**Hand-over note: eight-rotor parcel delivery drone**

I visited a specialist drone maker that sells to parcel carriers through regional dealers. They want an eight-rotor aircraft that flies by itself between prepared pads. Dealers do the servicing, with hand tools. They expect to sell 200 a year.

What they need:

- Carry one parcel of up to 10 kg and 600 x 330 x 260 mm.
- Weigh 32 kg ready to fly without the parcel. The operating permit stops at 42 kg at take-off.
- Hover fully loaded for 22 minutes on no more than 4.7 kW. Their charging cabinets serve 44.4 V packs.
- Turn the rotors no faster than 3,700 rpm, for noise.
- Stay within 2.6 m square over the turning blades and 0.72 m high, to suit the pads and the shelf in the service van.
- Survive a loaded landing at 1 m/s, even if two feet touch first.
- Come down under control after one motor stops. A recovery parachute must still open when the flight computers have failed.
- Let one person change the batteries without tools, lifting no more than 4 kg at a time.
- Let the parcel be loaded with the cargo box on the aircraft, or let a packed box be swapped whole. Staff must see from outside whether a parcel is in it, and the box must not mist up.
- Refuse to report ready if a fitted box is not fully home and locked.
- Work outdoors in rain and sun.

The maker's target is a build cost of 14,000 euros, electronics included, with no more than 25,000 euros for all tooling together. They have no preferred processes or suppliers.

# The design

**1. What sizes the aircraft**

- At the permitted 42 kg each rotor lifts 42 × 9.81 / 8 = 51.5 N.
- If one motor stops, its opposite can't idle too. Both turn the same way, and at the built 45.8 kg the two left turning that way would need 45.8 × 9.81 / 4 = 112 N each. Seven rotors must share the load.
- I estimate a loaded 1 m/s landing at 17 g on all four feet, and 2.9 kN in each leg if only two touch. A drop test must confirm both.

**2. Eight large rotors inside 2.6 m**

Hover power falls as the discs grow, so I want 762 mm propellers. A flat ring of eight needs a centre radius of 762 / (2 sin 22.5°) = 996 mm with the tips just touching. Even turned to its narrowest it is 2 × 996 × cos 22.5° + 762 = 2,602 mm wide, before any gap between the tips. That is too wide. Four coaxial pairs would fit, but each lower rotor would work wholly in another's wash.

I let neighbours overlap in plan and set them alternately above and below the arms. Centres are 660 to 665 mm apart, so each disc shares about 6% of its area with each neighbour. The closest rotor planes are 150 mm apart at their hubs. The lean described below takes at most 66 mm of that. Width is 2 × 800 + 762 = 2,362 mm.

Each axis leans 5° outward about its tube. At 51.5 N this gives 51.5 × sin 5° × 0.8 = 3.6 N·m of yaw, in the same sense as the rotor's drag torque.

**3. Four through tubes, tuned soft**

Eight separate arms need eight highly loaded root joints. Four 1,650 mm tubes laid as a hash run from motor to motor instead. They cross in milled 6061 corner blocks, with centres 39 mm apart in height, and a dowel locates each crossing. A milled brace ties the two arms at each corner.

Carbon would be lighter, but the cost aim decides for drawn 6061 tube, 25 x 32 x 0.7 mm. Full thrust of about 110 N gives 110 × 445 / 693 = 71 MPa at the block, against a yield of 276.

Stiffness matters more than strength. With 0.92 kg at the tip, the upright mode is √(26,100 N/m / 0.92 kg) / 2π = 27 Hz. Loaded hover is about 2,500 rpm, or 42 turns a second. A 30 x 40 x 1.5 tube would put its sideways mode at about 42 Hz, right in hover. The thin tube stays below and is passed through during spin-up.

**4. Direct drive, open to the air**

A frameless 100 rpm/V outrunner drives each propeller without gears. My estimates per rotor, at the built mass from section 10, are:

| | Needed | Available |
|---|---|---|
| Hover torque, 682 W × 0.85 / 273 rad/s | 2.1 N·m | 2.2 lasting |
| Torque at 3,700 rpm, by speed squared | 4.3 N·m | 4.5 peak |
| Current at 3,700 rpm | 45 A | 80 A controller |

The shaft runs in two 6901 bearings. The one at the base sits between a shoulder and a circlip, so it takes thrust with the motor upright or hanging. The other floats on a wave washer. Vents let air and rain through, so the windings must be coated.

**5. Riveted body, legs on flat gussets**

The deck, belly, beams and cross members are 1 mm 5052, riveted to the tubes as a closed box. The beads stiffen the beam webs.

The legs stand on a 520 mm square, outside the cargo box. Each pushes up against an 8 mm 7075 gusset. With 2.9 kN on one leg the neck sees 2,900 × 64 / 683 = 272 MPa, against 503 at yield. The legs are 38 mm phenolic laminate tube with EPDM feet.

**6. Four drop-in packs**

Two packs would weigh over 6 kg each. Four at 3.15 kg meet the lifting limit and hold 4 × 44.4 V × 13.5 Ah = 2.4 kWh. Each drops into an open cage beside the box, guided by a cone, onto floating contacts. A plunger pin locks it in the cone's groove.

**7. A box that slides between the legs**

Even on legs 150 mm shorter, the same box on top of the deck would reach 511 + 396 - 150 = 757 mm, over the height limit, and it would take the parachute's place. This one hangs below, on two extruded rails. It is a light frame of 5052 covered with clear PET film, so the parcel shows; rows of holes ventilate it. The doorway is about 370 mm wide and 288 mm high above the open door, and the inside is 668 mm long. The door folds down as a ramp.

Five 15 x 32 x 1 mm 6061 tubes bear the floor, and the box hangs 31 mm clear of the ground. A small parcel may rest on one tube alone. In a landing at 17 g, 10 kg then puts 1,668 N on it: 1,668 × 385 / (4 × 643) = 250 MPa at the middle rivet's hole, against 276 at yield. A 15 mm square tube would see about 790.

Most of the box's weight hangs at the ends of the rails: with 10 kg inside, 12.3 × 9.81 × 17 / 4 = 513 N at each. The beam's 1 mm flange alone would see 513 × 12.5 / 8.3 = 773 MPa over a 50 mm width, against 193 at yield. So an extruded angle with a 4 mm foot lies on it, takes the rail's end screw and is riveted to the beam's web. The box bears on the rail's outer edge, which levers 513 × 28.5 / 6.5 = 2.2 kN into the screw. An M3 would yield at 2.3 kN, so these four are M4.

Two plungers on the box hold the door, and a third locks the box to the airframe. Its pin is also down when no box is there, so its switch proves nothing alone. A second switch, pressed by the box's end wall, lies in series with it. A flight without the box needs a release from the ground station.

**8. Parachute, wiring and stop**

The parachute sits at the centre under a lid that tears off its hook-and-loop pads. Four 3 mm cords, 9 kN each, run to the corner blocks; the estimated opening shock is 4.4 kN in all. They end in M5 eye bolts, which a slanting pull also bends; their strength must be worked out before release.

The safety board can cut the drives and fire the parachute from its own store. Two data buses reach both flight controllers and all drives. Phase leads run inside the tubes through grommets. Pack and controller leads meet at a distribution board under the avionics tray.

The arming switch lies inside the ring of rotors, so the crew arms with the rotors at rest. Whenever all rotors are at rest, the safety board keeps the drives cut until someone presses the pad's release button. Each pad has this button on a post 3 m from its middle, clear of the blades. The press reaches the board through the modem; without it the drives stay cut. Only a press made after arming counts, and it lapses if the rotors don't start within 30 seconds.

**9. Making and assembly**

| Family | Process at 200 a year |
|---|---|
| Skins, beams, box panels, trays | laser or punch, then bend; the beads need only small punch tools |
| Collars, motor brackets, rails and their angles, strikers | extruded 6063, sawn and drilled, milled where needed |
| Blocks, braces, vision housing | milled 6061 |
| Motor bases, bells, shafts, spacers, sockets | turned, some then milled or drilled |
| Housings, parachute case | vacuum-formed ASA; walls lean 10° to leave the tool |
| Boots, feet | moulded EPDM |
| Gaskets, pads | die-cut foam |
| Arm tubes, legs, floor bearers | bought tube, sawn and drilled |
| Gussets, corner caps, parachute plate, films | laser-cut flat |

Injection tools for the large covers would use up the tooling budget. Both avionics housings come off one forming tool.

Bought: motors, bearings, propellers, controllers, packs, connectors, avionics, parachute, plungers, switches, hinges and fasteners.

Order of assembly:

1. Lower tubes, corner blocks, upper tubes, beams with the rail angles.
2. Belly, gussets, cross members; then collars, braces and motor brackets.
3. Controllers, box switch, rails, belly units, distribution board, avionics tray.
4. Bench-built motors and boots; plug in the leads.
5. Deck with cages, corner caps, legs; then cage trays and vision unit.
6. Parachute, gaskets, covers, packs.
7. Box and its lock, then propellers.

For service, the boards lie under the parachute plate, other units under the housings, and the speed controllers under the leg plates. All open with hand tools.

**10. Check against the brief**

| Target | Verdict |
|---|---|
| Parcel 600 x 330 x 260 mm | met: 668 x 370 x 288 mm clear, measured through the doorway |
| 10 kg payload | to be tested; missed within the 42 kg permit |
| 32 kg empty, 42 kg at take-off | missed: estimated 35.8 and 45.8 kg |
| 4.7 kW hover | missed: estimated 5.5 kW |
| 22 minutes, 44.4 V | voltage met; time to be tested: 5.5 kW × 0.37 h = 2.0 of 2.4 kWh |
| 3,700 rpm | to be tested at full thrust; full packs at 50.4 V could turn the motors faster, so the controllers must cap the speed |
| 2.6 m square, 0.72 m high | met: 2.362 m, and 0.644 m at the antenna tips |
| 1 m/s landing | missed with 10 kg as drawn: the rails see 339 MPa against 214 at yield, and more from a corner; a small parcel may dent the box's side flanges; the rest is to be tested |
| One motor stopped | to be tested: 80 + 80 + 66 N one way balance 80 + 80 + 33 + 33 N the other, of about 110 each; 80 N takes 2.1 × 80 / 56 = 3.0 N·m, over the lasting 2.2, so the time left to land must be worked out |
| Parachute without flight computers | to be tested |
| Packs under 4 kg, no tools | met: 3.15 kg |
| Box loaded in place or swapped | met, after turning one propeller |
| Parcel visible | met: clear film |
| No misting | to be tested |
| Box home and locked before ready | met by two switches in series: the pin is down only within 1 mm of home or over 14 mm out, and the box switch is closed only within 4 mm |
| Rain and sun | to be tested |
| Hand-tool service | met for access; a new flight controller must be bonded to its foam, and a motor change means bonding its lead boot again |
| 14,000 and 25,000 euros | not costed: parts, labour and tools must be priced before release; served by aluminium, bent sheet and formed covers |

Known weak spots:

- Aluminium costs the mass target. Until weight comes out, the permit leaves only 6.2 kg for the parcel. To meet both mass and power, 4.4 kg must go: 5.5 × (41.4 / 45.8)^1.5 = 4.7 kW. Lighter packs, body sheets and box have to be worked out, at a higher build cost. A loaded hover must then confirm the power and the 22 minutes.
- Hover torque is close to the motor's lasting rating. Taking out the 4.4 kg lowers it to 2.1 × 41.4 / 45.8 = 1.9 N·m; the loaded hover must also show how hot the windings get.
- One hanging rotor stands across the box's way. Its blades must be turned in line with the arm before unloading.
- The rails are too thin for a 17 g landing with 10 kg in the box. At the end screw their 2 mm top sees 513 × 22 / 33.3 = 339 MPa over a 50 mm width, against 214 at yield. They must be 3 mm thick, which brings it to 513 × 22 / 75 = 150 MPa; the added 0.1 kg or so must be saved elsewhere.
- A small 10 kg parcel in a corner of the box puts most of its load on one end of one rail. Even half of it gives (834 + 96) × 22 / 75 = 273 MPa in a 3 mm rail, over yield, and 930 × 28.5 / 6.5 = 4.1 kN in the screw, where an M4 yields at about 4.0. Stronger rail ends and screws, or a fitting that keeps small parcels central, must be designed. The drop test must include such a parcel.
- One floor bearer under a small 10 kg parcel has only 26 MPa in hand on an estimated load, so its middle rivet must move off the centre. Its ends may dent the box's 1 mm side flanges in a 1 m/s landing; they need plates to spread the load.

The model that follows doesn't have the lighter parts or the thicker rails yet. Even 6.2 kg would put 8.5 × 9.81 × 17 / 4 × 22 / 33.3 = 234 MPa in the 2 mm rails, so please fly no parcel before the 3 mm rails are fitted. Until the weight is out too, load none over 6.2 kg, wedge small ones in the middle of the box, and check the rails after every hard landing.

design.py (build123d, millimetres) builds the pieces and their assembly, and ends with product, the parts list, where each made piece names the folder of its shop programs. Part 1 of 4:

FILE: design.py
"""Eight-rotor parcel drone: four through tubes in a hash, a riveted body and a cargo box on rails."""
import math
from collections import defaultdict
from contextlib import contextmanager

from build123d import *


# ---- Layout ----
REACH, ROW = 800, 330  # rotor from the middle along its tube; tube from the middle
Z_LOW, Z_HIGH = 455, 494  # centres of the tubes along x and along y
LEAN = 5  # each rotor axis leans outward about its tube, which adds to the yaw torque
# tube's turn about z, upright (1) or hanging (-1), where the blades stand
ROTORS = [(0, 1, 17), (180, -1, 48), (90, 1, 120), (270, -1, 28), (180, 1, 38), (0, -1, 46), (270, 1, 112), (90, -1, 95)]

# ---- Fasteners ----
CLEAR, PITCH = {3: 3.4, 4: 4.5, 5: 5.5}, {3: 0.5, 4: 0.7, 5: 0.8, 8: 1, 10: 1}  # M8 and M10 are fine threads
RIVET_D, RIVET_HOLE = 3.2, 3.3
WASHER = (9, 4.3, 0.8)  # ISO 7089 M4
CLINCH_HOLE = {3: 4.2, 4: 5.4}  # self-clinching nuts
# thread, length, button head or cap head
SCREWS = {"Skin screw, thread lock": (3, 6, True), "Long skin screw, thread lock": (3, 8, True), "Cone screw, thread lock": (3, 10, False),
          "Cover screw, locking nylon patch": (4, 10, True), "Corner screw, thread lock": (5, 16, True), "Leg bolt": (5, 50, False),
          "Frame screw, thread lock": (4, 8, True), "Arm bolt, thread lock": (4, 40, False), "Motor screw, thread lock": (4, 10, False),
          "Propeller screw, thread lock": (4, 25, True), "Shaft screw, thread lock": (5, 12, True), "Gusset screw, thread lock": (5, 20, True)}
# Index plungers: thread, pin and travel, length of thread, hexagon across flats and height, knob across and height
PLUNGER, SMALL_PLUNGER = (10, 5, 17, 13, 6, 21, 20), (8, 4, 15, 10, 5, 18, 17)

# ---- Arms
TUBE_W, TUBE_H, TUBE_R = 25, 32, 3
TUBE_WALL = 0.7  # drawn tube; the wall tunes the arms to ring below the slowest hover, and a stiffer arm would ring in flight
BOND, SLEEVE_LEAD = 0.2, 0.8  # glue line round a tube, filled once the sleeve is in place, and the lead-in at its mouths
SLEEVE_W, SLEEVE_H, SLEEVE_R = 31, 38, 4
BRACKET_L, BRACKET_TOP, BRACKET_BOLT, BRACKET_GAP = 50, 20.5, 18, 22
BRACKET_WINDOW, BRACKET_WINDOW_R, GLUE_HOLE = 20, 5.5, 3
FOOT_IN, FOOT_OUT, FOOT_T = 11, 26, 4  # the bracket's feet, from the motor's axis
MOTOR_HOLES = (36, 43)
PIN_HOLE = 4.1  # close hole for an M4 bolt in shear
CRUSH_D, CRUSH_BORE, CRUSH_L = 6, 4.2, TUBE_H - 2 * TUBE_WALL - 0.2  # carries a bracket's bolt across the tube
TUBE_L = 2 * REACH + BRACKET_L
DRAIN_AT, DRAIN_D = 762, 4
COLLAR_AT, COLLAR_L, EAR_T, PIVOT = 432, 22, 6, 25
COLLAR_WINDOW, COLLAR_WINDOW_AT, COLLAR_WINDOW_R = (12, 9), 6.5, 3.2
FORK_BOND = 0.15  # glue line of a brace in the milled fork of a collar
BRACE_T, BRACE_H, BRACE_FLAT, BRACE_END, BRACE_R = 10, SLEEVE_H - 2 * (EAR_T + FORK_BOND), 13, 6, 6
BRACE_SLOT, BRACE_PITCH = (22, 6.5), (28, 10)
BRACE_SPAN, BRACE_RISE = (COLLAR_AT - ROW - PIVOT) * math.sqrt(2), Z_HIGH - Z_LOW
BOOT_L, BOOT_W, BOOT_DOWN, BOOT_UP, BOOT_WALL, BOOT_LIP, BOOT_DRAFT = 17.5, 26, 16, 25.5, 3, 3.5, 4
LEAD_AT, LEAD_LANE = 178, 5.5  # where the phase leads leave the tube, and how far they run from its bolts
GROMMET, SMALL_GROMMET = (16, 12, 21, 2, 0.8), (8, 5, 12, 1.8, 1)  # hole, bore, outside, lip, groove
GROMMET_BARB = 0.6

# ---- Motor, heights from the arm's axis
MOTOR_D, BASE_Z, BASE_FLOOR, BASE_TOP, SKIRT = 88, 27, 33, 54.5, 2
GUTTER_W, GUTTER_DEEP = 8, 3.5  # drains the cup through its vents
BASE_GROOVES, GROOVE_W, GROOVE_DEEP = (37, 45), 1, 0.5
HUB_D, HUB_BORE, HUB_TOP, STATOR_BORE, STATOR_PLAY = 35, 21, 79, 32, 0.04
VENT_D, BASE_VENT_R, BELL_VENT_R, BELL_VENTS = 16, 33, 32, 6
BEARING_BORE, BEARING_D, BEARING_W, BEARING_LAND, BALL_D = 12, 24, 6, 15.8, 3  # 6901
BEARING_SEAT, FLOATING_SEAT, JOURNAL = BEARING_D - 0.01, BEARING_D + 0.02, BEARING_BORE + 0.005  # M7, G7 and k5
CIRCLIP_GROOVE, CIRCLIP_SLOT, CIRCLIP_LAND = 25.2, 1.3, 1.8  # DIN 472 24 x 1.2
CIRCLIP_T, CIRCLIP_LUG, CIRCLIP_B, CIRCLIP_HOLE, CIRCLIP_GAP = 1.2, 4.4, 2.6, 2, 5.2
WAVE_D, WAVE_BORE, WAVE_T, WAVE_H = 23.6, 19.6, 0.3, 1.4
LOW_BEARING, TOP_BEARING = BASE_Z + CIRCLIP_LAND + CIRCLIP_SLOT, HUB_TOP - BEARING_W  # the lower takes the thrust both ways; the upper floats on a wave washer
STATOR_D, STATOR_Z, STATOR_H, STATOR_SLOTS = 81, 55, 20, 36
RING_TOP, RING_BORE, AIR_GAP, POLES = 77.5, 85.4, 0.4, 42
SPIGOT_Z, SPIGOT_BORE, BELL_TOP, BELL_EDGE = 75, 82, 82.5, 1.5
BELL_HUB, PROP_SEAT_D, PROP_SEAT = 47, 42, 88
BELL_BORE, BELL_BOSS, BELL_RELIEF, RELIEF_DEEP = 13, 15.5, 37, 1
SHAFT_END, SHAFT_HEAD, SHAFT_HEAD_Z, SHAFT_TOP, SHAFT_THREAD, PRESS = LOW_BEARING + 0.5, 16, 86, 100, 12, 0.03
SHAFT_WASHER = (15, 5.3, 2)  # DIN 7349 M5; it bridges from the screw's head to the inner ring
SPACER_BORE, SPACER_L = 12.2, TOP_BEARING - LOW_BEARING - BEARING_W
SPACER_BAND, SPACER_BAND_L = HUB_BORE - 0.6, 3  # centres it in the hub while the shaft goes in
LEAD_IN = 0.5
PROP_D, PROP_PITCH, PROP_HUB_D, PROP_HUB_H, PROP_BORE, PROP_PCD = 762, 267, 44, 14, 10, 23
PLATE_D, PLATE_T = 42, 3.5
# radius, chord, thickness, greatest blade angle
BLADE = [(14, 28, 11, 0), (40, 35, 9, 10), (70, 55, 7, 22), (110, 66, 6, 22), (170, 62, 5, 22), (240, 51, 4, 22), (310, 38, 3, 22), (360, 28, 2.2, 22), (PROP_D / 2, 21, 1.5, 22)]

# ---- Body
FLOOR, CEILING = Z_LOW - TUBE_H / 2, Z_HIGH + TUBE_H / 2
SHEET, DECK_T, CAP_T = 1, 1, 3
DECK, UNDER = CEILING + DECK_T, FLOOR - SHEET
BLOCK, BLOCK_PLAY, BLOCK_WALL, BLOCK_R, BLOCK_SCREWS, BLOCK_THREAD = 50, 0.5, 3, 5.5, 37.5, 14
DOWEL_D, DOWEL_L = 4, 12  # locates both tubes at a corner
BEAM_L, BEAM_LAP, BEAM_FLANGE = 608, 6, 20
BEAM_FACE = ROW + TUBE_W / 2 + SHEET
BEAD, BEAD_PITCH, BEAD_Y = (38, 7, 1.2), 21, 26  # length, width and height of a bead
SIDE_BEADS = [k * BEAD_PITCH for k in range(-13, 14)]
END_BEADS = [x for x in SIDE_BEADS if abs(x) > 200]
BEAM_RIVETS = [s * k * BEAD_PITCH for k in (2.5, 7.5, 12.5, 14) for s in (-1, 1)]  # the pair at each end shares the load of a leg
EDGE_PITCH = 70
EDGE_RIVETS = [(k - 3.5) * EDGE_PITCH for k in range(8)]
SKIN_EDGE = 339  # deck and belly end on the tube that they lie on
CROSS_Y, CROSS_FLANGE, CROSS_LINE = 124, 18, 134  # cross members
TAB_L, TAB_LINE, TAB_PITCH, TAB_PLAY = 24, 108, 13, 0.3  # their end tabs point away from the flanges, to leave room for the riveter
CROSS_RIVETS, CROSS_HOLES, CROSS_HOLE_D, CROSS_WINDOW = (50, 160, 280), (125, 190, 255), 44, (152, 52)
TRIM_T, TRIM_LIP = 0.7, 2  # edge trim of the harness windows

# ---- Legs
LEG_AT, LEG_D, LEG_WALL = 260, 38, 2.5
SOCKET_D, SOCKET_Z, SOCKET_DEEP, SOCKET_PLAY = 42, 410, 50, 0.1
SOCKET_BORE, SOCKET_END, SOCKET_FLANGE, SOCKET_PCD, LEG_BOLT_Z = 35, 8, 54, 26, 421
SHOE_D, SHOE_H, SHOE_SOLE, SHOE_RIM, SHOE_GRIP = 43, 21, 10, 46, 1
GUSSET_R, GUSSET_T, GUSSET_PLAY = 32, 8, 0.5  # with the soles it takes a loaded landing at 1 m/s on two legs
HATCH_AT, HATCH_D, HATCH_HOLE, HATCH_PCD, HATCH_SCREWS = 241, 150, 124, 138, 6

# ---- Cages of the four pack bays, and the vision unit under the front pair
BAY_X, BAY_Y, BAY_W, BAY_D, BAY_R = 80, 261, 108, 110, 10
TRAY_Z, TRAY_H, CAGE_Z = 250, 20, 253
CAGE_FLANGE, CAGE_TOP, CAGE_LINE, CAGE_RIVET_PITCH, CAGE_RIVET_Z, CAGE_TIE_Z = 14, 16, 8, 70, 262, 275
CAGE_BEAD, CAGE_BEAD_X, CAGE_BEAD_Z = (200, 5, 1.2), (-21, 0, 21), 385
CAGE_HOLE, CAGE_HOLE_X, CAGE_HOLE_Z, CAGE_HOLE_PITCH, CAGE_HOLE_ROWS, CAGE_TIE_X = 5, (-43, -34, 34, 43), 286, 10, 15, 30
TRAY_BEAD, TRAY_BEAD_X, TRAY_DRAIN = (8, 4, 0.8), (-32, -16, 0, 16, 32), 12
TRAY_DRAINS = [(x, y) for x in (-36, -12, 12, 36) for y in (-38, 4, 32)]
DOCK_W, DOCK_D, DOCK_Z, DOCK_TOP, DOCK_SCREW_Z, DOCK_EAR = 66, 26, 468, 527, 488, 3.5
DOCK_SLOT, DOCK_PITCH, DOCK_BLADE = (3, 12, 8), 12, (1.2, 9.5, 7.5)  # a spring fork in each slot grips its blade and floats by the difference
CONE_D, CONE_TIP, CONE_H, CONE_SEAT, CONE_BORE = 22, 9, 19, 6, 6
CONE_FOOT, CONE_WAIST, CONE_ROOT, CONE_GROOVE = 3.5, 15, 9.6, (8.5, 13.3)  # the pack's latch rides down the tip into this groove
VISION_Y, VISION_Z, VISION, VISION_R, VISION_CHAMFER = -300, 198, (164, 54, 14), 5, 6
VISION_POCKET, VISION_FLOOR, LENS_D, LAMP_D, LAMP_X = (104, 48), 2, 10, 3, (10, 18, 26)
LENSES, RANGER_AT, AERIAL_AT, AERIAL_HOLE, VISION_LEAD = [(-32, 11), (32, 11)], (41, -12), (-35, -12), 6.2, (-45, -12)  # the rangefinder looks past the antenna's tip
CAMERA, RANGER, LAMP_L = (90, 22, 9), (20, 16, 9), 4
HANGER_X, HANGER_Y, HANGER_W, HANGER_FOOT, HANGER_LINE, HANGER_PITCH = 64, -292, 24, 18, 11, 12
HANGER_T, TIE_D, TIE_THREAD = 2, 8, 8
HANGER_H = TRAY_Z - VISION_Z - VISION[2] - SHEET
BELLY_LEAD = (0, -290)

# ---- Flight packs, in the coordinates of their cage; drawn in their bays, ready to fly
PACK, PACK_R, PACK_CORNER, PACK_TAPER, PACK_PLAY = (102, 106), 12, 17, (5, 24), 0.5  # the corners pass the cage's rivets and nuts
PACK_LIP, HEAD, HEAD_Y, HEAD_Z, HEAD_BEVEL, HEAD_GRIP = 114, (125, 154), 1, (DECK + 2, 541), 6, (11, 80, 13)
PAD, PAD_Y, PAD_T, PAD_SQUEEZE = (92, 48), 18, 6, 1.5
PACK_Z = TRAY_Z + SHEET + PAD_T - PAD_SQUEEZE
PACK_LATCH = (-CONE_ROOT / 2 - 0.4 - SMALL_PLUNGER[1] - SMALL_PLUNGER[2], BAY_Y - ROW, DECK + 11)

# ---- Covers on the deck, heights from their foot
GASKET_T, GASKET_SQUEEZE, GASKET_Y, GASKET_BAR, GASKET_END = 3, 1, 118, (98, 120), 298
COVER_Z = DECK + GASKET_T - GASKET_SQUEEZE
COVER_X, COVER_Y, COVER_H, COVER_DRAFT, COVER_WALL, COVER_R, COVER_CORNER = 304, 126, 75, 10, 2, 5, 18
COVER_FLANGE, CASE_X, SEAM = (318, 142), 110, 0.3
SEAM_W, SEAM_T, SEAM_SQUEEZE = 6, 5, 1.6  # foam rib inside the seam
RIB_R, RIB_OUT, RIB_H, RIB_X, RIB_Y = 8, 3.5, 60, 195, (-88, -32, 32, 88)
POST_AT, POST_BOSS, POST_HOLE = (265, 80), (44, 32, 18), 10.5
RADOME_AT, RADOME = (243, -50), (90, 74, 7)
HOUSING_SCREWS, CASE_SCREW = (135, 270), 60
CASE_MOUTH, CORD_AT, CORD_D, CORD_LANE = (166, 202), (84, 67), 3, 147
CORD_SLOT, CORD_SLOT_Y = (36, 4), 106  # open to the mouth, so that the bridle lifts out with the canopy
LID, LID_T = (190, 221), 2
STRAP_W, STRAP_T, STRAP_R, STRAP_X, STRAP_END, TAB_X, TAB_END = 15, 1, 2, (-66, 56), 12, 73, 24
RELEASE_T, RELEASE_Z = 2, 32  # a hook-and-loop pad holds each end of a strap; the ejector tears all six open with 150 N
ARMING_AT, ARMING_HOLE, ARMING_DEEP = (-174, -162), 16.2, 13
CLIP_Y = (-215, -125, 125, 215)

# ---- Electronics
WELL, BAY_LID, BAY_LID_PLAY = (578, 202), (240, 280), 0.5  # opening in the deck under the housings; the plate that closes it over the boards
CHUTE, CHUTE_SCREWS, CHUTE_RECESS = (160, 196, 70), (80, 160), (16, 10)
SIGNAL_PLUG, PLUG_IN, PLUG_OUT = (10, 4.4), 5, 6
PHASE_D, PHASE_IN, PHASE_OUT, PHASE_PITCH = 5.5, 10, 8, 8
ESC, ESC_AT, ESC_HOLES, ESC_SOCKETS = (68, 34, 20), 236, [(26, 13), (-26, -13)], [(-24, 8), (-24, -8)]
PDB, PDB_T, PDB_POSTS, PDB_Z = (156, 160), 2, (136, 60), FLOOR + 10
XT60, XT90, SOCKET_OUT = (16, 32, 8.5), (22, 40, 11), 14
XT60_X, XT60_PITCH, XT90_X, XT90_PITCH = (12, 34), 7.2, 62, 10.9
XT60_Y, XT90_Y, XT60_PIN, XT90_PIN, PLATE_R = PDB[1] / 2 - 15, PDB[1] / 2 - 22, 2.7, 3.8, 3
FEED_SOCKETS = [(36, -18), (-36, 18), (36, 18)]
SHELF, SHELF_T, SHELF_Z, SHELF_HOLE = (204, 236), 1.5, PDB_Z + PDB_T + 25, 44
SAFETY, SAFETY_T, SAFETY_POSTS, SAFETY_Z = (90, 130), 1.6, (80, 120), SHELF_Z + 8
# Sockets of the safety board: along its ends for the drives; along its sides for a flight controller, a sensor unit and a converter; then box lock and arming switch
DRIVE_X, LINK_Y, SENSOR_Y, SUPPLY_Y, LOCK_SOCKET_Y, ARMING_SOCKET_Y, EJECTOR_AT, SOCKET_Z_UP = (8, 24), -16, 3, 18, -32, -46, (-16, -40), 2.4
AUTOPILOT, AUTOPILOT_AT, DAMPER_T = (44, 70, 20), (78, -75), 4
CONVERTER, COMPUTER, MODEM, RECEIVER, UNIT_SCREWS = (28, 60, 16), (60, 70, 24), (56, 70, 16), (56, 70, 15), 48
CONVERTER_X, UNIT_X, UNIT_Y, VISION_LEAD_Z = 135, 222.5, 82, 499
# Units on the belly: size, cooling fins, sockets on top, and (x, y, turn) of each
UNITS = {"Converter": (CONVERTER, 10, [(0, -SUPPLY_Y), (0, SUPPLY_Y)], [(CONVERTER_X, 0, 0), (-CONVERTER_X, 0, 180), (CONVERTER_X, UNIT_Y, 0)]),
         "Vision computer": (COMPUTER, 12, [(-20, SENSOR_Y), (-20, 26), (20, 26), (0, -26)], [(UNIT_X, 0, 0)]),
         "Modem": (MODEM, 0, [(20, -26)], [(UNIT_X, UNIT_Y, 0)]),
         "RTK receiver": (RECEIVER, 0, [(-20, SENSOR_Y), (0, -26), (20, 26)], [(-UNIT_X, 0, 180)])}

# ---- Cargo box: film over a light frame
BOX_X, BOX_Y, BOX_H, BOX_T, BOX_FLANGE, BOX_LEAD = 336, 200, 396, 1, 14, 6
RAIL_L, RAIL_H, RAIL_T, RAIL_TOP, RAIL_FOOT, RAIL_RIVETS = 670, 14, 2, 16.5, 14, (50, 150, 295)
RAIL_WEB, RAIL_LINE, KEY_HOLE = BOX_Y - BOX_FLANGE - 1, 2.5 * EDGE_PITCH, 6
BOX_TOP = UNDER - RAIL_H + RAIL_T + BOX_T
BOX_Z, WALL_TOP = BOX_TOP - BOX_H, UNDER - RAIL_H - 2
POST_PITCH, POST_W, CORNER_POST, BOX_RAIL, BOX_GUSSET, POST_GUSSET = 160, 12, 20, 26, 40, 10
FILM_T, FILM_LAP, FILM_HOLE, FILM_HOLE_X, FILM_HOLE_Z = 0.25, 8, 8, (125, 250), range(200, 321, 40)
SILL, BEARER, BEARER_W, BEARER_WALL, BEARER_X, FLOOR_LINE = 15, 32, 15, 1, [k * POST_PITCH for k in range(-2, 3)], 192.5  # one bearer alone carries a small parcel in a hard landing
BOX_FLOOR_T, BOX_FLOOR_Z, FLOOR_RIVETS = 0.6, BOX_Z + BOX_T + BEARER, (-150, 0, 150)
WALL_RIVET_Z, SILL_RIVET_Z = (75, 175, 275, 375, 410), 56
VENT_HOLE, VENT_PITCH, VENT_COUNT, VENT_DOWN = 8, 16, (17, 2), 24
HEADER_T, HEADER_TOP = 1.5, 430  # ties the sides together over the mouth; its lip is the grip
TOP_TIE_W, TOP_TIE_T, TOP_TIE_RISE, TOP_TIE_END = 32, 2, (140, 165), 397
TOP_TIE_RIVETS = [(-9, 406), (9, 406)]
DOOR_Z, DOOR_TOP, DOOR_FLANGE, DOOR_PLAY, DOOR_SWING = 67.5, 362, 17, 1.7, 100  # open, its lip comes down to the ground and it is a ramp
HINGE_Y, HINGE_Z, HINGE_L, HINGE_LEAF, HINGE_T, HINGE_R, HINGE_HOLES = 130, 67, 42, 18, 2.2, 4.2, (28, 11)
# Two plungers hold the door and a third the box; each rides up a striker's ramp and drops behind its tooth
LATCH_BLOCK, LATCH_OUT, LATCH_SCREWS, LATCH_THREAD, LATCH_RUN_OUT, CATCH_Y = (22, 30, PLUNGER[2]), 14, 20, 9, 2, 155
STRIKER_W, STRIKER_H, STRIKER_T, STRIKER_NOSE, STRIKER_HEEL, STRIKER_RIVETS, LATCH_PLAY = 30, 7, 2, LATCH_OUT - 0.5, 5.5, 18, 1
LATCH_UP = STRIKER_H + 0.5
LOCK_Z, LOCK_LEAD_Y = HEADER_TOP + LATCH_UP, -26
LOCK_LEAD_Z = LOCK_Z + LATCH_BLOCK[2] + PLUNGER[4] / 2
STOP, STOP_T, STOP_Y, STOP_Z, STOP_RIVET_Z = (24, 72), 3, 160, 438, (447, 467)
RAIL_ANGLE = (20, 33, 3, 4, 50)  # foot, height, thickness, thickness of the foot, length; it carries a rail's end screw up into the beam's web
# The box's wall presses a switch in the rear stop: thread, plunger, length of thread, hexagon across flats and height
BOX_SWITCH, BOX_SWITCH_CAP, BOX_SWITCH_TRAVEL, BOX_SWITCH_PRESSED = (8, 3, 6, 10, 12), 8, 5, 4
BOX_SWITCH_Z, BOX_SWITCH_HOLE, BOX_SWITCH_LEAD_Y = 413, 8.2, 90

# Blind rivets: length, and the grip that each is set in
RIVETS = {"Floor rivet": (6, BOX_T + BOX_FLOOR_T), "Sheet rivet": (6, 2 * SHEET), "Tube rivet": (6, SHEET + TAB_PLAY + TUBE_WALL), "Box rivet": (6, BOX_T + HEADER_T),
          "Sill rivet": (6, BOX_FLOOR_T + HINGE_T), "Rail rivet": (6, SHEET + RAIL_T), "Door rivet": (6, BOX_T + HINGE_T), "Header rivet": (8, HEADER_T + STRIKER_T),
          "Collar rivet": (8, (SLEEVE_H - TUBE_H) / 2 + TUBE_WALL), "Skin rivet": (6, SHEET + TUBE_WALL), "Stop rivet": (8, STOP_T + SHEET),
          "Long stop rivet": (12, STOP_T + SHEET + RAIL_ANGLE[2])}

BOTTOM, TOP = (Align.CENTER, Align.CENTER, Align.MIN), (Align.CENTER, Align.CENTER, Align.MAX)
SIGNS = [(1, 1), (-1, 1), (-1, -1), (1, -1)]


def both(values):
    return [s * v for v in values for s in (-1, 1)]


def four(x, y):
    return [(sx * x, sy * y) for sx, sy in SIGNS]


def ring(diameter, count, start=0, at=(0, 0)):
    turns = [math.radians(start + k * 360 / count) for k in range(count)]
    return [(at[0] + diameter / 2 * math.cos(a), at[1] + diameter / 2 * math.sin(a)) for a in turns]


def frame(origin, z, x=None):
    return Location(Plane(origin, x_dir=x, z_dir=z))


def point(place, x=0, y=0, z=0):
    return (place * Pos(x, y, z)).position


def heading(place, way=(0, 0, 1)):
    return point(place, *way) - place.position


def turned(spots, turns):
    return [tuple(point(Rot(0, 0, a), x, y))[:2] for a in turns for x, y in spots]


# ---- Hole patterns that two pieces share ----
QUARTERS, HALVES = (0, 90, 180, 270), (0, 180)
SIDE_HOLES, END_HOLES = (turned([(s, ROW) for s in EDGE_RIVETS], turns) for turns in (HALVES, (90, 270)))
RAIL_SCREW_HOLES = four(ROW, RAIL_LINE)
BELLY_END_HOLES = [(x, y) for x, y in END_HOLES if abs(abs(y) - RAIL_LINE) > 1]
CHUTE_HOLES = four(CHUTE_SCREWS[0] / 2, CHUTE_SCREWS[1] / 2)
BLOCK_HOLES = four(BLOCK_SCREWS / 2, BLOCK_SCREWS / 2)
CORNER_HOLES = turned([(ROW + x, ROW + y) for x, y in BLOCK_HOLES], QUARTERS)
HATCH_RING = ring(HATCH_PCD, HATCH_SCREWS, 15)
LEG_RING = ring(SOCKET_PCD, 4, 0, (LEG_AT - HATCH_AT,) * 2)
HATCH_HOLES = turned([(HATCH_AT + x, HATCH_AT + y) for x, y in HATCH_RING], QUARTERS)
CAGE_HOLES = [(bx + x, by + y) for bx, by in four(BAY_X, BAY_Y) for x, y in four(BAY_W / 2 + CAGE_LINE, CAGE_RIVET_PITCH / 2)]
CASE_HOLES, HOUSING_HOLES = four(CASE_SCREW, CROSS_LINE), [p for x in HOUSING_SCREWS for p in four(x, CROSS_LINE)]
CROSS_RIVET_HOLES = [p for x in CROSS_RIVETS for p in four(x, CROSS_LINE)]
RAIL_RIVET_HOLES = [p for x in RAIL_RIVETS for p in four(x, RAIL_LINE)]
ANGLE_RIVETS = [(y, z) for y in both([STOP_Y, 2 * RAIL_LINE - STOP_Y]) for z in STOP_RIVET_Z]  # the inner ones also hold the box stops
ESC_PLACES = [Rot(0, 0, a) * p for a in QUARTERS for p in (Pos(ESC_AT, LEAD_AT, FLOOR), Pos(LEAD_AT, ESC_AT, FLOOR) * Rot(0, 0, 90))]
ESC_SCREW_HOLES = [tuple(point(p, x, y))[:2] for p in ESC_PLACES for x, y in ESC_HOLES]
PDB_HOLES = four(PDB_POSTS[0] / 2, PDB_POSTS[1] / 2)
SAFETY_HOLES = four(SAFETY_POSTS[0] / 2, SAFETY_POSTS[1] / 2)
UNIT_FEET = [(0, y) for y in both([UNIT_SCREWS / 2])]
UNIT_HOLES = [(x, y + dy) for *_, spots in UNITS.values() for x, y, _ in spots for _, dy in UNIT_FEET]
HANGER_SCREWS = [(x + dx, HANGER_Y + HANGER_T - HANGER_LINE - VISION_Y) for x in both([HANGER_X]) for dx in both([HANGER_PITCH / 2])]
HANGER_RIVETS = [(x + dx, HANGER_Y + HANGER_LINE + BAY_Y) for x in both([BAY_X - HANGER_X]) for dx in both([HANGER_PITCH / 2])]


# ======== Features ========
def bend_radius(t):
    return max(t, 1)


def flange(t, turn, edge, reach, start, end, up):
    """A right-angled flange on a sheet that lies on z = 0: its outer face at edge, in the direction turn, up or down."""
    r = bend_radius(t)
    root, side = edge - r - t, lambda z: z if up > 0 else t - z
    with BuildPart() as leg:
        with BuildSketch(Plane.XZ.offset(-start)):
            with BuildLine():
                TangentArc((root, side(0)), (edge, side(t + r)), tangent=(1, 0))
                Polyline((edge, side(t + r)), (edge, side(reach)), (edge - t, side(reach)), (edge - t, side(t + r)))
                TangentArc((root, side(t)), (edge - t, side(t + r)), tangent=(1, 0))
                Line((root, side(0)), (root, side(t)))
            make_face()
        extrude(amount=start - end)
    return Rot(0, 0, turn) * leg.part


class Pan:
    """A rectangle of sheet, x0 to x1 and y0 to y1 over all, with flanges {direction: (reach, up)}.

    A flange runs the whole side unless ends gives its span; leads gives the chamfer at its free corners.
    """

    def __init__(self, t, x0, x1, y0, y1, legs, ends=(), leads=()):
        self.t, self.legs, self.ends, self.leads = t, legs, dict(ends), dict(leads)
        self.edge = {0: x1, 90: y1, 180: -x0, 270: -y0}
        self.flat = {a: e - (bend_radius(t) + t) * (a in legs) for a, e in self.edge.items()}

    def side(self, turn):
        return -self.flat[(turn - 90) % 360], self.flat[(turn + 90) % 360]

    def span(self, turn):
        return self.ends.get(turn, self.side(turn))

    def solid(self):
        with BuildPart() as pan:
            with BuildSketch(), Locations((-self.flat[180], -self.flat[270])):
                Rectangle(self.flat[0] + self.flat[180], self.flat[90] + self.flat[270], align=Align.MIN)
            extrude(amount=self.t)
            add([flange(self.t, a, self.edge[a], reach, *self.span(a), up) for a, (reach, up) in self.legs.items()])
            for a, lead in self.leads.items():
                with Locations(*[self.on(a, end, self.legs[a][0]) * Rot(0, 0, 45) for end in self.span(a)]):
                    Box(lead * math.sqrt(2), lead * math.sqrt(2), 2 * self.t + 1, mode=Mode.SUBTRACT)
        return pan.part

    def on(self, turn, along, out):
        """A place on the outer face of a flange, z pointing out of it; out is measured from the outside of the bend."""
        z = out if self.legs[turn][1] > 0 else self.t - out
        return Rot(0, 0, turn) * frame((self.edge[turn], along, z), (1, 0, 0), (0, 0, self.legs[turn][1]))

    def face(self, x, y, side=1, turn=0):
        """A place on the upper (1) or lower (-1) face of the base, z pointing out of it."""
        return Pos(x, y, self.t * (side > 0)) * Rot(0, 0, turn) * Rot(180 * (side < 0), 0, 0)


def bead(length, width, height):
    with BuildPart() as form:
        with BuildSketch():
            SlotOverall(length + 2 * height, width + 2 * height)
        with BuildSketch(Plane.XY.offset(height)):
            SlotOverall(length, width)
        loft(ruled=True)
    return form.part


def sheet_piece(pan, holes=(), beads=()):
    """A pan with its holes (place, diameter) and embossed beads (place, size)."""
    with BuildPart() as piece:
        add(pan.solid())
        for size in {size for _, size in beads}:
            places = [p for p, s in beads if s == size]
            add([p * bead(*size) for p in places])
            add([p * Pos(0, 0, -pan.t) * bead(*size) for p in places], mode=Mode.SUBTRACT)
        for d in {d for _, d in holes}:
            with Locations(*[p for p, size in holes if size == d]):
                Cylinder(d / 2, 2 * pan.t + 1, mode=Mode.SUBTRACT)
    return piece.part


def spun(outline):
    """A body of revolution about z from (radius, z) corners."""
    with BuildPart() as body:
        with BuildSketch(Plane.XZ):
            Polygon(*outline, align=None)
        revolve(axis=Axis.Z)
    return body.part


# ======== Arms ========
def tube_holes():
    """(mouth, direction, diameter, depth, thread) along a tube; y points into the body, z away from the skin it carries."""
    top, side, wall = TUBE_H / 2, TUBE_W / 2, TUBE_WALL + 1
    return [*[((x, 0, top), (0, 0, -1), PIN_HOLE, TUBE_H, 0) for x in both([REACH - BRACKET_BOLT, REACH + BRACKET_BOLT])],
            *[((x, 0, top), (0, 0, -1), RIVET_HOLE, TUBE_H, 0) for x in both([COLLAR_AT])],
            *[((x, -side, 0), (0, 1, 0), DRAIN_D, TUBE_W, 0) for x in both([DRAIN_AT])],
            *[((x, -side, 0), (0, 1, 0), RIVET_HOLE, wall, 0) for x in BEAM_RIVETS],
            *[((x, side, z), (0, -1, 0), RIVET_HOLE, wall, 0) for x, z in four(TAB_LINE, TAB_PITCH / 2)],
            *[((x, 0, top), (0, 0, -1), PIN_HOLE, wall, 0) for x in both([ROW])],
            *[((x, side, 0), (0, -1, 0), GROMMET[0], wall, 0) for x in both([LEAD_AT])],
            *[((x, 0, -top), (0, 0, 1), RIVET_HOLE, wall, 0) for x in EDGE_RIVETS]]


def drills(holes):
    return [Solid.make_cylinder(d / 2, depth, Plane(at, z_dir=way)) for at, way, d, depth, _ in holes]


def make_arm_tube():
    with BuildPart() as tube:
        with BuildSketch(Plane.YZ):
            RectangleRounded(TUBE_W, TUBE_H, TUBE_R)
            RectangleRounded(TUBE_W - 2 * TUBE_WALL, TUBE_H - 2 * TUBE_WALL, TUBE_R - TUBE_WALL, mode=Mode.SUBTRACT)
        extrude(amount=TUBE_L / 2, both=True)
        add(drills(tube_holes()), mode=Mode.SUBTRACT)
    return tube.part


def sleeve_mouths(sleeve):
    """The edges round both ends of a sleeve's bore."""
    return [edge for end in sleeve.faces().filter_by(Axis.X) for wire in end.inner_wires() for edge in wire.edges()]


def bracket_section():
    leaned = lambda y, z: tuple(point(Rot(0, 0, LEAN), y, z))[:2]
    with BuildSketch() as section:
        with Locations((0, (BRACKET_TOP - SLEEVE_H / 2) / 2)):
            Rectangle(SLEEVE_W, BRACKET_TOP + SLEEVE_H / 2)
        fillet(section.vertices().group_by(Axis.Y)[0], SLEEVE_R)
        for s in (1, -1):
            wing = [(s * SLEEVE_W / 2, BRACKET_TOP), leaned(s * (FOOT_IN + FOOT_T), BASE_Z - FOOT_T), leaned(s * FOOT_OUT, BASE_Z - FOOT_T),
                    leaned(s * FOOT_OUT, BASE_Z), leaned(s * FOOT_IN, BASE_Z), (s * (SLEEVE_W / 2 - FOOT_T), BRACKET_TOP)]
            Polygon(*wing[::s], align=None)
        RectangleRounded(TUBE_W + 2 * BOND, TUBE_H + 2 * BOND, TUBE_R + BOND, mode=Mode.SUBTRACT)
    return section.sketch


def bracket_holes():
    lean = Rot(LEAN, 0, 0)
    return [*[((x, 0, -SLEEVE_H / 2), (0, 0, 1), PIN_HOLE, 5, 0) for x in both([BRACKET_BOLT])],
            *[((x, 0, BRACKET_TOP), (0, 0, -1), 4, 7, 4) for x in both([BRACKET_BOLT])],
            *[((x, -SLEEVE_W / 2, 0), (0, 1, 0), GLUE_HOLE, SLEEVE_W, 0) for x in both([BRACKET_BOLT])],
            *[(tuple(point(lean, x, y, BASE_Z)), tuple(-heading(lean)), CLEAR[4], FOOT_T + 0.5, 0) for x, y in four(MOTOR_HOLES[0] / 2, MOTOR_HOLES[1] / 2)]]


def make_motor_bracket():
    with BuildPart() as bracket:
        extrude(Plane.YZ * bracket_section(), amount=BRACKET_L / 2, both=True)
        chamfer(sleeve_mouths(bracket), SLEEVE_LEAD)
        with Locations((0, 0, BRACKET_TOP)):
            Box(BRACKET_GAP, 3 * FOOT_OUT, BASE_Z, align=BOTTOM, mode=Mode.SUBTRACT)  # leaves four feet
        with BuildSketch(Plane.XZ):
            RectangleRounded(BRACKET_WINDOW, BRACKET_WINDOW, BRACKET_WINDOW_R)
        extrude(amount=SLEEVE_W, both=True, mode=Mode.SUBTRACT)
        add(drills(bracket_holes()), mode=Mode.SUBTRACT)
    return bracket.part


def make_crush_sleeve():
    return bush(CRUSH_D, CRUSH_BORE, CRUSH_L)


def collar_section(ear=EAR_T):
    with BuildSketch() as section:
        RectangleRounded(SLEEVE_W, SLEEVE_H, SLEEVE_R)
        with Locations(*[(0, z) for z in both([(SLEEVE_H - ear) / 2])]):
            Rectangle(PIVOT + COLLAR_L / 2, ear, align=(Align.MAX, Align.CENTER))
        RectangleRounded(TUBE_W + 2 * BOND, TUBE_H + 2 * BOND, TUBE_R + BOND, mode=Mode.SUBTRACT)
    return section.sketch


def collar_holes():
    top = SLEEVE_H / 2
    return [((0, 0, top), (0, 0, -1), RIVET_HOLE, SLEEVE_H, 0), ((0, -PIVOT, top), (0, 0, -1), PIN_HOLE, EAR_T + 1, 0), ((0, -PIVOT, -top), (0, 0, 1), 4, EAR_T + 1, 4)]


def make_collar():
    with BuildPart() as collar:
        extrude(Plane.YZ * collar_section(), amount=COLLAR_L / 2, both=True)
        chamfer(sleeve_mouths(collar), SLEEVE_LEAD)
        with BuildSketch(), Locations((0, -PIVOT)):
            Rectangle(2 * COLLAR_L, COLLAR_L, align=(Align.CENTER, Align.MAX))
            Circle(COLLAR_L / 2, mode=Mode.SUBTRACT)
        extrude(amount=SLEEVE_H, both=True, mode=Mode.SUBTRACT)  # rounds the ears
        with BuildSketch(Plane.XZ), Locations(*[(0, z) for z in both([COLLAR_WINDOW_AT])]):
            RectangleRounded(*COLLAR_WINDOW, COLLAR_WINDOW_R)
        extrude(amount=SLEEVE_W, both=True, mode=Mode.SUBTRACT)
        add(drills(collar_holes()), mode=Mode.SUBTRACT)
    return collar.part


def brace_outline():
    spine = [(-BRACE_END, 0), (BRACE_FLAT, 0), (BRACE_SPAN - BRACE_FLAT, BRACE_RISE), (BRACE_SPAN + BRACE_END, BRACE_RISE)]
    slope = math.degrees(math.atan2(BRACE_RISE, BRACE_SPAN - 2 * BRACE_FLAT))
    with BuildSketch() as outline:
        Polygon(*[(x, y - BRACE_H / 2) for x, y in spine], *[(x, y + BRACE_H / 2) for x, y in spine[::-1]], align=None)
        fillet(outline.vertices().filter_by_position(Axis.X, 0, BRACE_SPAN), BRACE_R)
        with Locations(Location((BRACE_SPAN / 2, BRACE_RISE / 2), slope)):
            with Locations(*[(k * BRACE_PITCH[0] + s * 2.5, s * BRACE_PITCH[1] / 2) for k in (-1, 0, 1) for s in (1, -1)]):
                SlotOverall(*BRACE_SLOT, mode=Mode.SUBTRACT)
    return outline.sketch


def brace_holes():
    return [((x, y + BRACE_H / 2, BRACE_T / 2), (0, -1, 0), CLEAR[4], BRACE_H, 0) for x, y in ((0, 0), (BRACE_SPAN, BRACE_RISE))]


def make_brace():
    with BuildPart() as brace:
        extrude(brace_outline(), amount=BRACE_T)
        add(drills(brace_holes()), mode=Mode.SUBTRACT)
    return brace.part


def boot_form(wall):
    """The boot's outside, or with a wall its room: z along the arm from the tube's end, y toward the motor."""
    depth, low, lip, lean = BOOT_L - wall, wall - BOOT_DOWN, BOOT_LIP * bool(wall), math.tan(math.radians(BOOT_DRAFT))
    with BuildPart() as form:
        with BuildSketch(Plane.YZ):
            with BuildLine():
                Polyline((8, depth), (BOOT_UP - depth * lean, depth), (BOOT_UP + lip * lean, -lip), (low, -lip), (low, 3))
                TangentArc((8, depth), (low, 3), tangent=(-1, 0))
            make_face()
        extrude(amount=BOOT_W / 2 - wall - 0.3 * bool(wall), both=True)
        sides = form.edges().filter_by(lambda e: abs(abs(e.center().X) - form.part.bounding_box().max.X) < 0.01 and e.center().Z > 3)
        fillet(sides.filter_by(lambda e: e.center().Y < BOOT_UP - 1), 2.9 - wall / 2)
    return form.part


def make_lead_boot():
    with BuildPart() as boot:
        add(boot_form(0))
        with BuildSketch():
            RectangleRounded(TUBE_W - 2 * TUBE_WALL, TUBE_H - 2 * TUBE_WALL, TUBE_R - TUBE_WALL)
        extrude(amount=-BOOT_LIP)  # the lip that sits in the tube
        add(boot_form(BOOT_WALL), mode=Mode.SUBTRACT)
    return boot.part


# ======== Motor ========
def make_motor_base():
    r, seat, post, c, gutter = MOTOR_D / 2, BEARING_SEAT / 2, (STATOR_BORE - STATOR_PLAY) / 2, LEAD_IN, BASE_FLOOR - GUTTER_DEEP
    free, spring, shoulder = FLOATING_SEAT / 2, TOP_BEARING - WAVE_H, LOW_BEARING + BEARING_W
    clip = [(seat, LOW_BEARING), (CIRCLIP_GROOVE / 2, LOW_BEARING), (CIRCLIP_GROOVE / 2, BASE_Z + CIRCLIP_LAND), (seat, BASE_Z + CIRCLIP_LAND)]
    grooves = [p for z in BASE_GROOVES for p in ((r, z), (r - GROOVE_DEEP, z), (r - GROOVE_DEEP, z + GROOVE_W), (r, z + GROOVE_W))]
    with BuildPart() as base:
        add(spun([(seat + c, BASE_Z), (r - 1, BASE_Z), (r, BASE_Z + 1), *grooves, (r, BASE_TOP), (r - SKIRT, BASE_TOP),
                  (r - SKIRT, gutter), (r - SKIRT - GUTTER_W, gutter), (r - SKIRT - GUTTER_W, BASE_FLOOR),
                  (HUB_D / 2, BASE_FLOOR), (HUB_D / 2, STATOR_Z), (post, STATOR_Z), (post, HUB_TOP - c), (post - c, HUB_TOP),
                  (free + c, HUB_TOP), (free, HUB_TOP - c), (free, spring), (HUB_BORE / 2, spring),
                  (HUB_BORE / 2, shoulder), (seat, shoulder), *clip, (seat, BASE_Z + c)]))  # seats for two 6901 bearings
        with PolarLocations(BASE_VENT_R, 4):
            Hole(VENT_D / 2)
        with GridLocations(*MOTOR_HOLES, 2, 2):
            Hole(2)
    return base.part


def make_bell():
    r, spigot, bore = MOTOR_D / 2, RING_BORE / 2 - 0.03, BELL_BORE / 2
    with BuildPart() as bell:
        add(spun([(bore, HUB_TOP), (SPIGOT_BORE / 2, HUB_TOP), (SPIGOT_BORE / 2, SPIGOT_Z), (spigot - 0.3, SPIGOT_Z), (spigot, SPIGOT_Z + 0.3), (spigot, RING_TOP), (r, RING_TOP),
                  (r, BELL_TOP - BELL_EDGE), (r - BELL_EDGE, BELL_TOP), (BELL_HUB / 2, BELL_TOP), (PROP_SEAT_D / 2, PROP_SEAT),
                  (SHAFT_HEAD / 2 + 0.2, PROP_SEAT), (SHAFT_HEAD / 2 + 0.2, SHAFT_HEAD_Z), (bore + LEAD_IN, SHAFT_HEAD_Z), (bore, SHAFT_HEAD_Z - LEAD_IN)]))
        with BuildSketch(Plane.XY.offset(HUB_TOP)):
            Circle(BELL_RELIEF / 2)
            Circle(BELL_BOSS / 2, mode=Mode.SUBTRACT)  # bears on the inner ring alone
        extrude(amount=RELIEF_DEEP, mode=Mode.SUBTRACT)
        with PolarLocations(BELL_VENT_R, BELL_VENTS):
            Cylinder(VENT_D / 2, 3 * PROP_SEAT, mode=Mode.SUBTRACT)
        with PolarLocations(PROP_PCD / 2, 4, 45):
            Cylinder(2, 3 * PROP_SEAT, mode=Mode.SUBTRACT)
    return bell.part

def shaft_outline():
    journal, seat, pilot, c = JOURNAL / 2, (BELL_BORE + PRESS) / 2, PROP_BORE / 2 - 0.02, LEAD_IN
    return [(journal - c, SHAFT_END), (journal, SHAFT_END + c), (journal, HUB_TOP + 0.3), (seat, HUB_TOP + 1.5), (seat, SHAFT_HEAD_Z), (SHAFT_HEAD / 2, SHAFT_HEAD_Z),
            (SHAFT_HEAD / 2, PROP_SEAT - 0.2), (pilot, PROP_SEAT - 0.2), (pilot, SHAFT_TOP - c), (pilot - c, SHAFT_TOP)]


def make_motor_shaft():
    with BuildPart() as shaft:
        add(spun([(0, SHAFT_END), *shaft_outline(), (0, SHAFT_TOP)]))
        with Locations((0, 0, SHAFT_END)):
            Cylinder(2.5, SHAFT_THREAD, align=BOTTOM, mode=Mode.SUBTRACT)
            Cylinder(2.1, SHAFT_THREAD + 3, align=BOTTOM, mode=Mode.SUBTRACT)
    return shaft.part


def bush(outside, bore, length):
    with BuildPart() as part:
        Cylinder(outside / 2, length, align=BOTTOM)
        Hole(bore / 2)
    return part.part


def make_bearing_spacer():
    with BuildPart() as spacer:
        Cylinder(BELL_BOSS / 2, SPACER_L, align=BOTTOM)
        with Locations((0, 0, SPACER_L / 2)):
            Cylinder(SPACER_BAND / 2, SPACER_BAND_L)
        Hole(SPACER_BORE / 2)
    return spacer.part


def make_propeller_plate():
    with BuildPart() as plate:
        Cylinder(PLATE_D / 2, PLATE_T, align=BOTTOM)
        chamfer(plate.edges().sort_by(Axis.Z)[-1], 1)
        Hole(PROP_BORE / 2)
        with PolarLocations(PROP_PCD / 2, 4, 45):
            Hole(CLEAR[4] / 2)
    return plate.part


def make_stator():
    low, top, yoke, r = STATOR_Z, STATOR_Z + STATOR_H, 27, STATOR_D / 2
    with BuildPart() as stator:
        add(spun([(STATOR_BORE / 2, low), (yoke + 2, low), (yoke + 2, low - 4), (r - 2, low - 4), (r - 2, low), (r, low), (r, top), (r - 2, top), (r - 2, top + 3),
                  (yoke + 2, top + 3), (yoke + 2, top), (yoke, top), (yoke, low + 3), (19, low + 3), (19, top), (STATOR_BORE / 2, top)]))
        with PolarLocations(r - 4, STATOR_SLOTS, 180 / STATOR_SLOTS):
            Box(12, 1.2, 3 * top, mode=Mode.SUBTRACT)  # between the wound teeth
    return stator.part


def make_magnet_ring():
    with BuildPart() as rotor:
        with BuildSketch(Plane.XY.offset(STATOR_Z + 0.5)):
            Circle(RING_BORE / 2)
            Circle(STATOR_D / 2 + AIR_GAP, mode=Mode.SUBTRACT)
            with PolarLocations(RING_BORE / 2, POLES):
                Rectangle(6, 1, mode=Mode.SUBTRACT)
        extrude(amount=STATOR_H - 1)
        add(Pos(0, 0, STATOR_Z) * bush(MOTOR_D, RING_BORE - 0.02, RING_TOP - STATOR_Z))
    return rotor.part


def make_propeller(hand):
    """Two blades that lift along +z when they turn anticlockwise (1) or clockwise (-1)."""
    with BuildPart() as blade:
        for r, chord, thick, most in BLADE:
            angle = min(most, math.degrees(math.atan(PROP_PITCH / (2 * math.pi * r))))
            camber = 0.03 * chord * (most > 10)
            foil = lambda *spots: [(hand * chord * (0.42 - u), thick * v + camber * 4 * u * (1 - u)) for u, v in spots]
            with BuildSketch(Plane.YZ.offset(r) * Rot(0, 0, hand * angle)):
                with BuildLine():
                    edge = Spline(*foil((1, 0.06), (0.65, 0.35), (0.3, 0.5), (0.07, 0.3), (0, 0), (0.07, -0.3), (0.3, -0.5), (0.65, -0.35), (1, -0.06)))
                    Line(edge @ 1, edge @ 0)
                make_face()
        loft()
    with BuildPart() as propeller:
        Cylinder(PROP_HUB_D / 2, PROP_HUB_H)
        with PolarLocations(0, 2):
            add(blade.part)
        Hole(PROP_BORE / 2)
        with PolarLocations(PROP_PCD / 2, 4, 45):
            Hole(CLEAR[4] / 2)
    return propeller.part


# ======== Body ========
def make_corner_block():
    slot = TUBE_W + BLOCK_PLAY
    with BuildPart() as block:
        Box(BLOCK, BLOCK, CEILING - FLOOR, align=BOTTOM)
        fillet(block.edges().filter_by(Axis.Z), SLEEVE_R)
        for end in (Plane((0, 0, 0), x_dir=(1, 0, 0), z_dir=(0, 0, -1)), Plane((0, 0, CEILING - FLOOR), x_dir=(0, 1, 0), z_dir=(0, 0, 1))):
            with BuildSketch(end):
                Rectangle(2 * BLOCK, slot)  # the tube's channel
                with Locations(*[(0, y) for y in both([slot / 2 + BLOCK_WALL + BLOCK / 2])]):
                    RectangleRounded(TUBE_W, BLOCK, BLOCK_R)
            extrude(amount=-TUBE_H, mode=Mode.SUBTRACT)
            with Locations(end), Locations(*BLOCK_HOLES):
                Hole(2.5, BLOCK_THREAD)
                Hole(2.1, BLOCK_THREAD + 3)
        Hole(DOWEL_D / 2)
    return block.part


def make_corner_cap():
    with BuildPart() as cap:
        with BuildSketch():
            RectangleRounded(BLOCK, BLOCK, SLEEVE_R)
            RectangleRounded(BRACKET_WINDOW, BRACKET_WINDOW, BRACKET_WINDOW_R, mode=Mode.SUBTRACT)
            with Locations(*BLOCK_HOLES):
                Circle(CLEAR[5] / 2, mode=Mode.SUBTRACT)
        extrude(amount=CAP_T)
    return cap.part


def make_leg_gusset():
    leg = LEG_AT - ROW
    with BuildPart() as gusset:
        with BuildSketch():
            RectangleRounded(BLOCK, BLOCK, SLEEVE_R)
            with Locations((leg / 2, leg / 2)):
                Rectangle(-leg * math.sqrt(2), 2 * GUSSET_R, rotation=45)
            with Locations((leg, leg)):
                Circle(GUSSET_R)
                Circle((SOCKET_D + GUSSET_PLAY) / 2, mode=Mode.SUBTRACT)
            with Locations(*BLOCK_HOLES):
                Circle(CLEAR[5] / 2, mode=Mode.SUBTRACT)
        extrude(amount=GUSSET_T)
    return gusset.part


BEAM_PAN = Pan(SHEET, -BEAM_L / 2, BEAM_L / 2, -BEAM_LAP, CEILING - Z_LOW, {90: (BEAM_FLANGE, 1)})


def beam_flange(x):
    return BEAM_PAN.on(90, x, BEAM_FACE - ROW)


def beam(beads, nuts, fittings=()):
    """The web lies on z = 0 with its outside down, y = 0 on the tube's centre line. Fittings on an end beam: (along, height, hole)."""
    holes = [(BEAM_PAN.face(x, 0), RIVET_HOLE) for x in BEAM_RIVETS] + [(BEAM_PAN.face(x, Z_HIGH - z), d) for x, z, d in fittings]
    holes += [(beam_flange(x), RIVET_HOLE) for x in EDGE_RIVETS if x not in nuts] + [(beam_flange(x), CLEAR[4] if fittings else CLINCH_HOLE[3]) for x in nuts]  # an end beam has tapped angles there
    return BEAM_PAN, holes, [(BEAM_PAN.face(x, BEAD_Y, -1, 90), BEAD) for x in beads]


SIDE_BEAM = beam(SIDE_BEADS, both([BAY_X]))
END_BEAM = beam(END_BEADS, both([RAIL_LINE]), [(BOX_SWITCH_LEAD_Y, LOCK_LEAD_Z, SMALL_GROMMET[0]), *[(x, z, RIVET_HOLE) for x, z in ANGLE_RIVETS]])
LOCK_BEAM = beam(END_BEADS, both([RAIL_LINE]), [(-LOCK_LEAD_Y, LOCK_LEAD_Z, SMALL_GROMMET[0]), *[(x, LOCK_Z + LATCH_BLOCK[2] / 2, CLEAR[4]) for x in both([LATCH_SCREWS / 2])],
                              *[(x, z, RIVET_HOLE) for x, z in ANGLE_RIVETS]])


def make_side_beam():
    return sheet_piece(*SIDE_BEAM)


def make_end_beam():
    return sheet_piece(*END_BEAM)


def make_lock_beam():
    return sheet_piece(*LOCK_BEAM)


CROSS_PAN = Pan(SHEET, *both([ROW - TUBE_W / 2 - TAB_PLAY]), *both([(CEILING - FLOOR) / 2]), {90: (CROSS_FLANGE, 1), 270: (CROSS_FLANGE, 1), 0: (TAB_L, -1), 180: (TAB_L, -1)})
CROSS_LEAD = CROSS_PAN.face(UNIT_X, VISION_LEAD_Z - (CEILING + FLOOR) / 2)
CROSS_NUTS = [CROSS_PAN.on(90, x, CROSS_LINE - CROSS_Y) for x in both([CASE_SCREW, *HOUSING_SCREWS])]
CROSS_TABS = [CROSS_PAN.on(a, s * (Z_HIGH - (CEILING + FLOOR) / 2 + z), CROSS_Y + SHEET - TAB_LINE) for a, s in ((0, 1), (180, -1)) for z in both([TAB_PITCH / 2])]


def make_cross_member():
    rivets = [CROSS_PAN.on(270, x, CROSS_LINE - CROSS_Y) for x in both(CROSS_RIVETS)] + CROSS_TABS
    with BuildPart() as member:
        add(sheet_piece(CROSS_PAN, [(p, CLINCH_HOLE[4]) for p in CROSS_NUTS] + [(p, RIVET_HOLE) for p in rivets] + [(CROSS_LEAD, SMALL_GROMMET[0])]))
        with BuildSketch():
            RectangleRounded(*CROSS_WINDOW, BAY_R)  # the harness passes here
            with Locations(*[(x, 0) for x in both(CROSS_HOLES)]):
                Circle(CROSS_HOLE_D / 2)
        extrude(amount=SHEET, mode=Mode.SUBTRACT)
    return member.part


def skin_outline(half_x, half_y):
    with BuildSketch() as outline:
        Rectangle(2 * half_x, 2 * half_y)
        with Locations(*four(ROW, ROW)):
            RectangleRounded(BLOCK, BLOCK, SLEEVE_R)
        with Locations(*CORNER_HOLES):
            Circle(CLEAR[5] / 2, mode=Mode.SUBTRACT)
    return outline.sketch


def make_deck():
    round_holes = {HATCH_HOLE: four(HATCH_AT, HATCH_AT), CLINCH_HOLE[3]: HATCH_HOLES, RIVET_HOLE: SIDE_HOLES + END_HOLES + CAGE_HOLES,
                   CLEAR[3]: four(BAY_X, ROW), CLEAR[4]: HOUSING_HOLES, ARMING_HOLE: [ARMING_AT]}
    with BuildPart() as deck:
        with BuildSketch():
            add(skin_outline(SKIN_EDGE, BEAM_FACE))
            with Locations(*four(BAY_X, BAY_Y)):
                RectangleRounded(BAY_W - 2 * SHEET, BAY_D - 2 * SHEET, BAY_R, mode=Mode.SUBTRACT)
            RectangleRounded(*WELL, COVER_R, mode=Mode.SUBTRACT)
            RectangleRounded(*[size + 2 * BAY_LID_PLAY for size in BAY_LID], PLATE_R, mode=Mode.SUBTRACT)
            for d, spots in round_holes.items():
                with Locations(*spots):
                    Circle(d / 2, mode=Mode.SUBTRACT)
        extrude(amount=DECK_T)
    return deck.part


def make_belly():
    round_holes = {SOCKET_D + 1: four(LEG_AT, LEG_AT), RIVET_HOLE: SIDE_HOLES + BELLY_END_HOLES + CROSS_RIVET_HOLES + RAIL_RIVET_HOLES,
                   CLEAR[4]: RAIL_SCREW_HOLES, CLEAR[3]: ESC_SCREW_HOLES + PDB_HOLES + UNIT_HOLES, SMALL_GROMMET[0]: [BELLY_LEAD], DRAIN_D: four(100, 100) + four(300, 220)}
    with BuildPart() as belly:
        with BuildSketch():
            add(skin_outline(BEAM_FACE, SKIN_EDGE))
            with Locations(*four(BAY_X, BAY_Y)):
                RectangleRounded(BAY_W + 1, BAY_D + 1, 1, mode=Mode.SUBTRACT)
            for d, spots in round_holes.items():
                with Locations(*spots):
                    Circle(d / 2, mode=Mode.SUBTRACT)
        extrude(amount=SHEET)
    return belly.part


# ======== Legs ========
def make_leg_plate():
    with BuildPart() as plate:
        with BuildSketch():
            Circle(HATCH_D / 2)
            with Locations(*HATCH_RING):
                Circle(CLEAR[3] / 2, mode=Mode.SUBTRACT)
            with Locations(*LEG_RING):
                Circle(CLEAR[4] / 2, mode=Mode.SUBTRACT)
        extrude(amount=DECK_T)
    return plate.part


def leg_holes(diameter):
    return [((0, -diameter / 2, LEG_BOLT_Z), (0, 1, 0), 5.1, diameter, 0)]


def make_leg_socket():
    r, seat, stop, collar, c = SOCKET_D / 2, (LEG_D + SOCKET_PLAY) / 2, SOCKET_Z + SOCKET_DEEP, UNDER - GUSSET_T, LEAD_IN
    with BuildPart() as socket:
        add(spun([(seat + c, SOCKET_Z), (r, SOCKET_Z), (r, collar - CAP_T), (SOCKET_FLANGE / 2, collar - CAP_T), (SOCKET_FLANGE / 2, collar), (r, collar), (r, DECK - 1), (r - 1, DECK),
                  (0, DECK), (0, DECK - SOCKET_END), (SOCKET_BORE / 2, DECK - SOCKET_END), (SOCKET_BORE / 2, stop), (seat, stop), (seat, SOCKET_Z + c)]))
        with Locations((0, 0, DECK)), PolarLocations(SOCKET_PCD / 2, 4):
            Hole(2, SOCKET_END)
        add(drills(leg_holes(SOCKET_D)), mode=Mode.SUBTRACT)
    return socket.part


def make_leg():
    with BuildPart() as leg:
        add(Pos(0, 0, SHOE_SOLE) * bush(LEG_D, LEG_D - 2 * LEG_WALL, SOCKET_Z + SOCKET_DEEP - SHOE_SOLE))
        add(drills(leg_holes(LEG_D)), mode=Mode.SUBTRACT)
    return leg.part


def make_foot():
    r, bore = SHOE_D / 2, (LEG_D - SHOE_GRIP) / 2
    with BuildPart() as foot:
        add(spun([(0, 0), (r - 0.3, 0), (r, SHOE_H - 5), (SHOE_RIM / 2, SHOE_H - 3), (SHOE_RIM / 2, SHOE_H), (bore + 1, SHOE_H), (bore, SHOE_H - 1), (bore, SHOE_SOLE), (0, SHOE_SOLE)]))
        fillet(foot.edges().filter_by(GeomType.CIRCLE).sort_by(Axis.Z)[0], 2.5)
    return foot.part


# ======== Cages and vision unit ========
def cage_side():
    """The web lies on z = 0 with its outside down; y is the height above the floor."""
    pan = Pan(SHEET, -BAY_D / 2, BAY_D / 2, CAGE_Z, CEILING, {90: (CAGE_TOP, -1), 0: (CAGE_FLANGE, 1), 180: (CAGE_FLANGE, 1)})
    holes = [(pan.face(x, CAGE_HOLE_Z + k * CAGE_HOLE_PITCH), CAGE_HOLE) for x in CAGE_HOLE_X for k in range(CAGE_HOLE_ROWS)]
    holes += [(pan.face(x, CAGE_TIE_Z), CLEAR[3]) for x in both([CAGE_TIE_X])]
    holes += [(pan.on(a, s * z, CAGE_LINE), d) for a, s in ((0, 1), (180, -1)) for z, d in ((CAGE_RIVET_Z, RIVET_HOLE), (DOCK_SCREW_Z, CLINCH_HOLE[3]))]
    holes += [(pan.on(90, x, CAGE_LINE + SHEET), RIVET_HOLE) for x in both([CAGE_RIVET_PITCH / 2])]
    return pan, holes, [(pan.face(x, CAGE_BEAD_Z, 1, 90), CAGE_BEAD) for x in CAGE_BEAD_X]
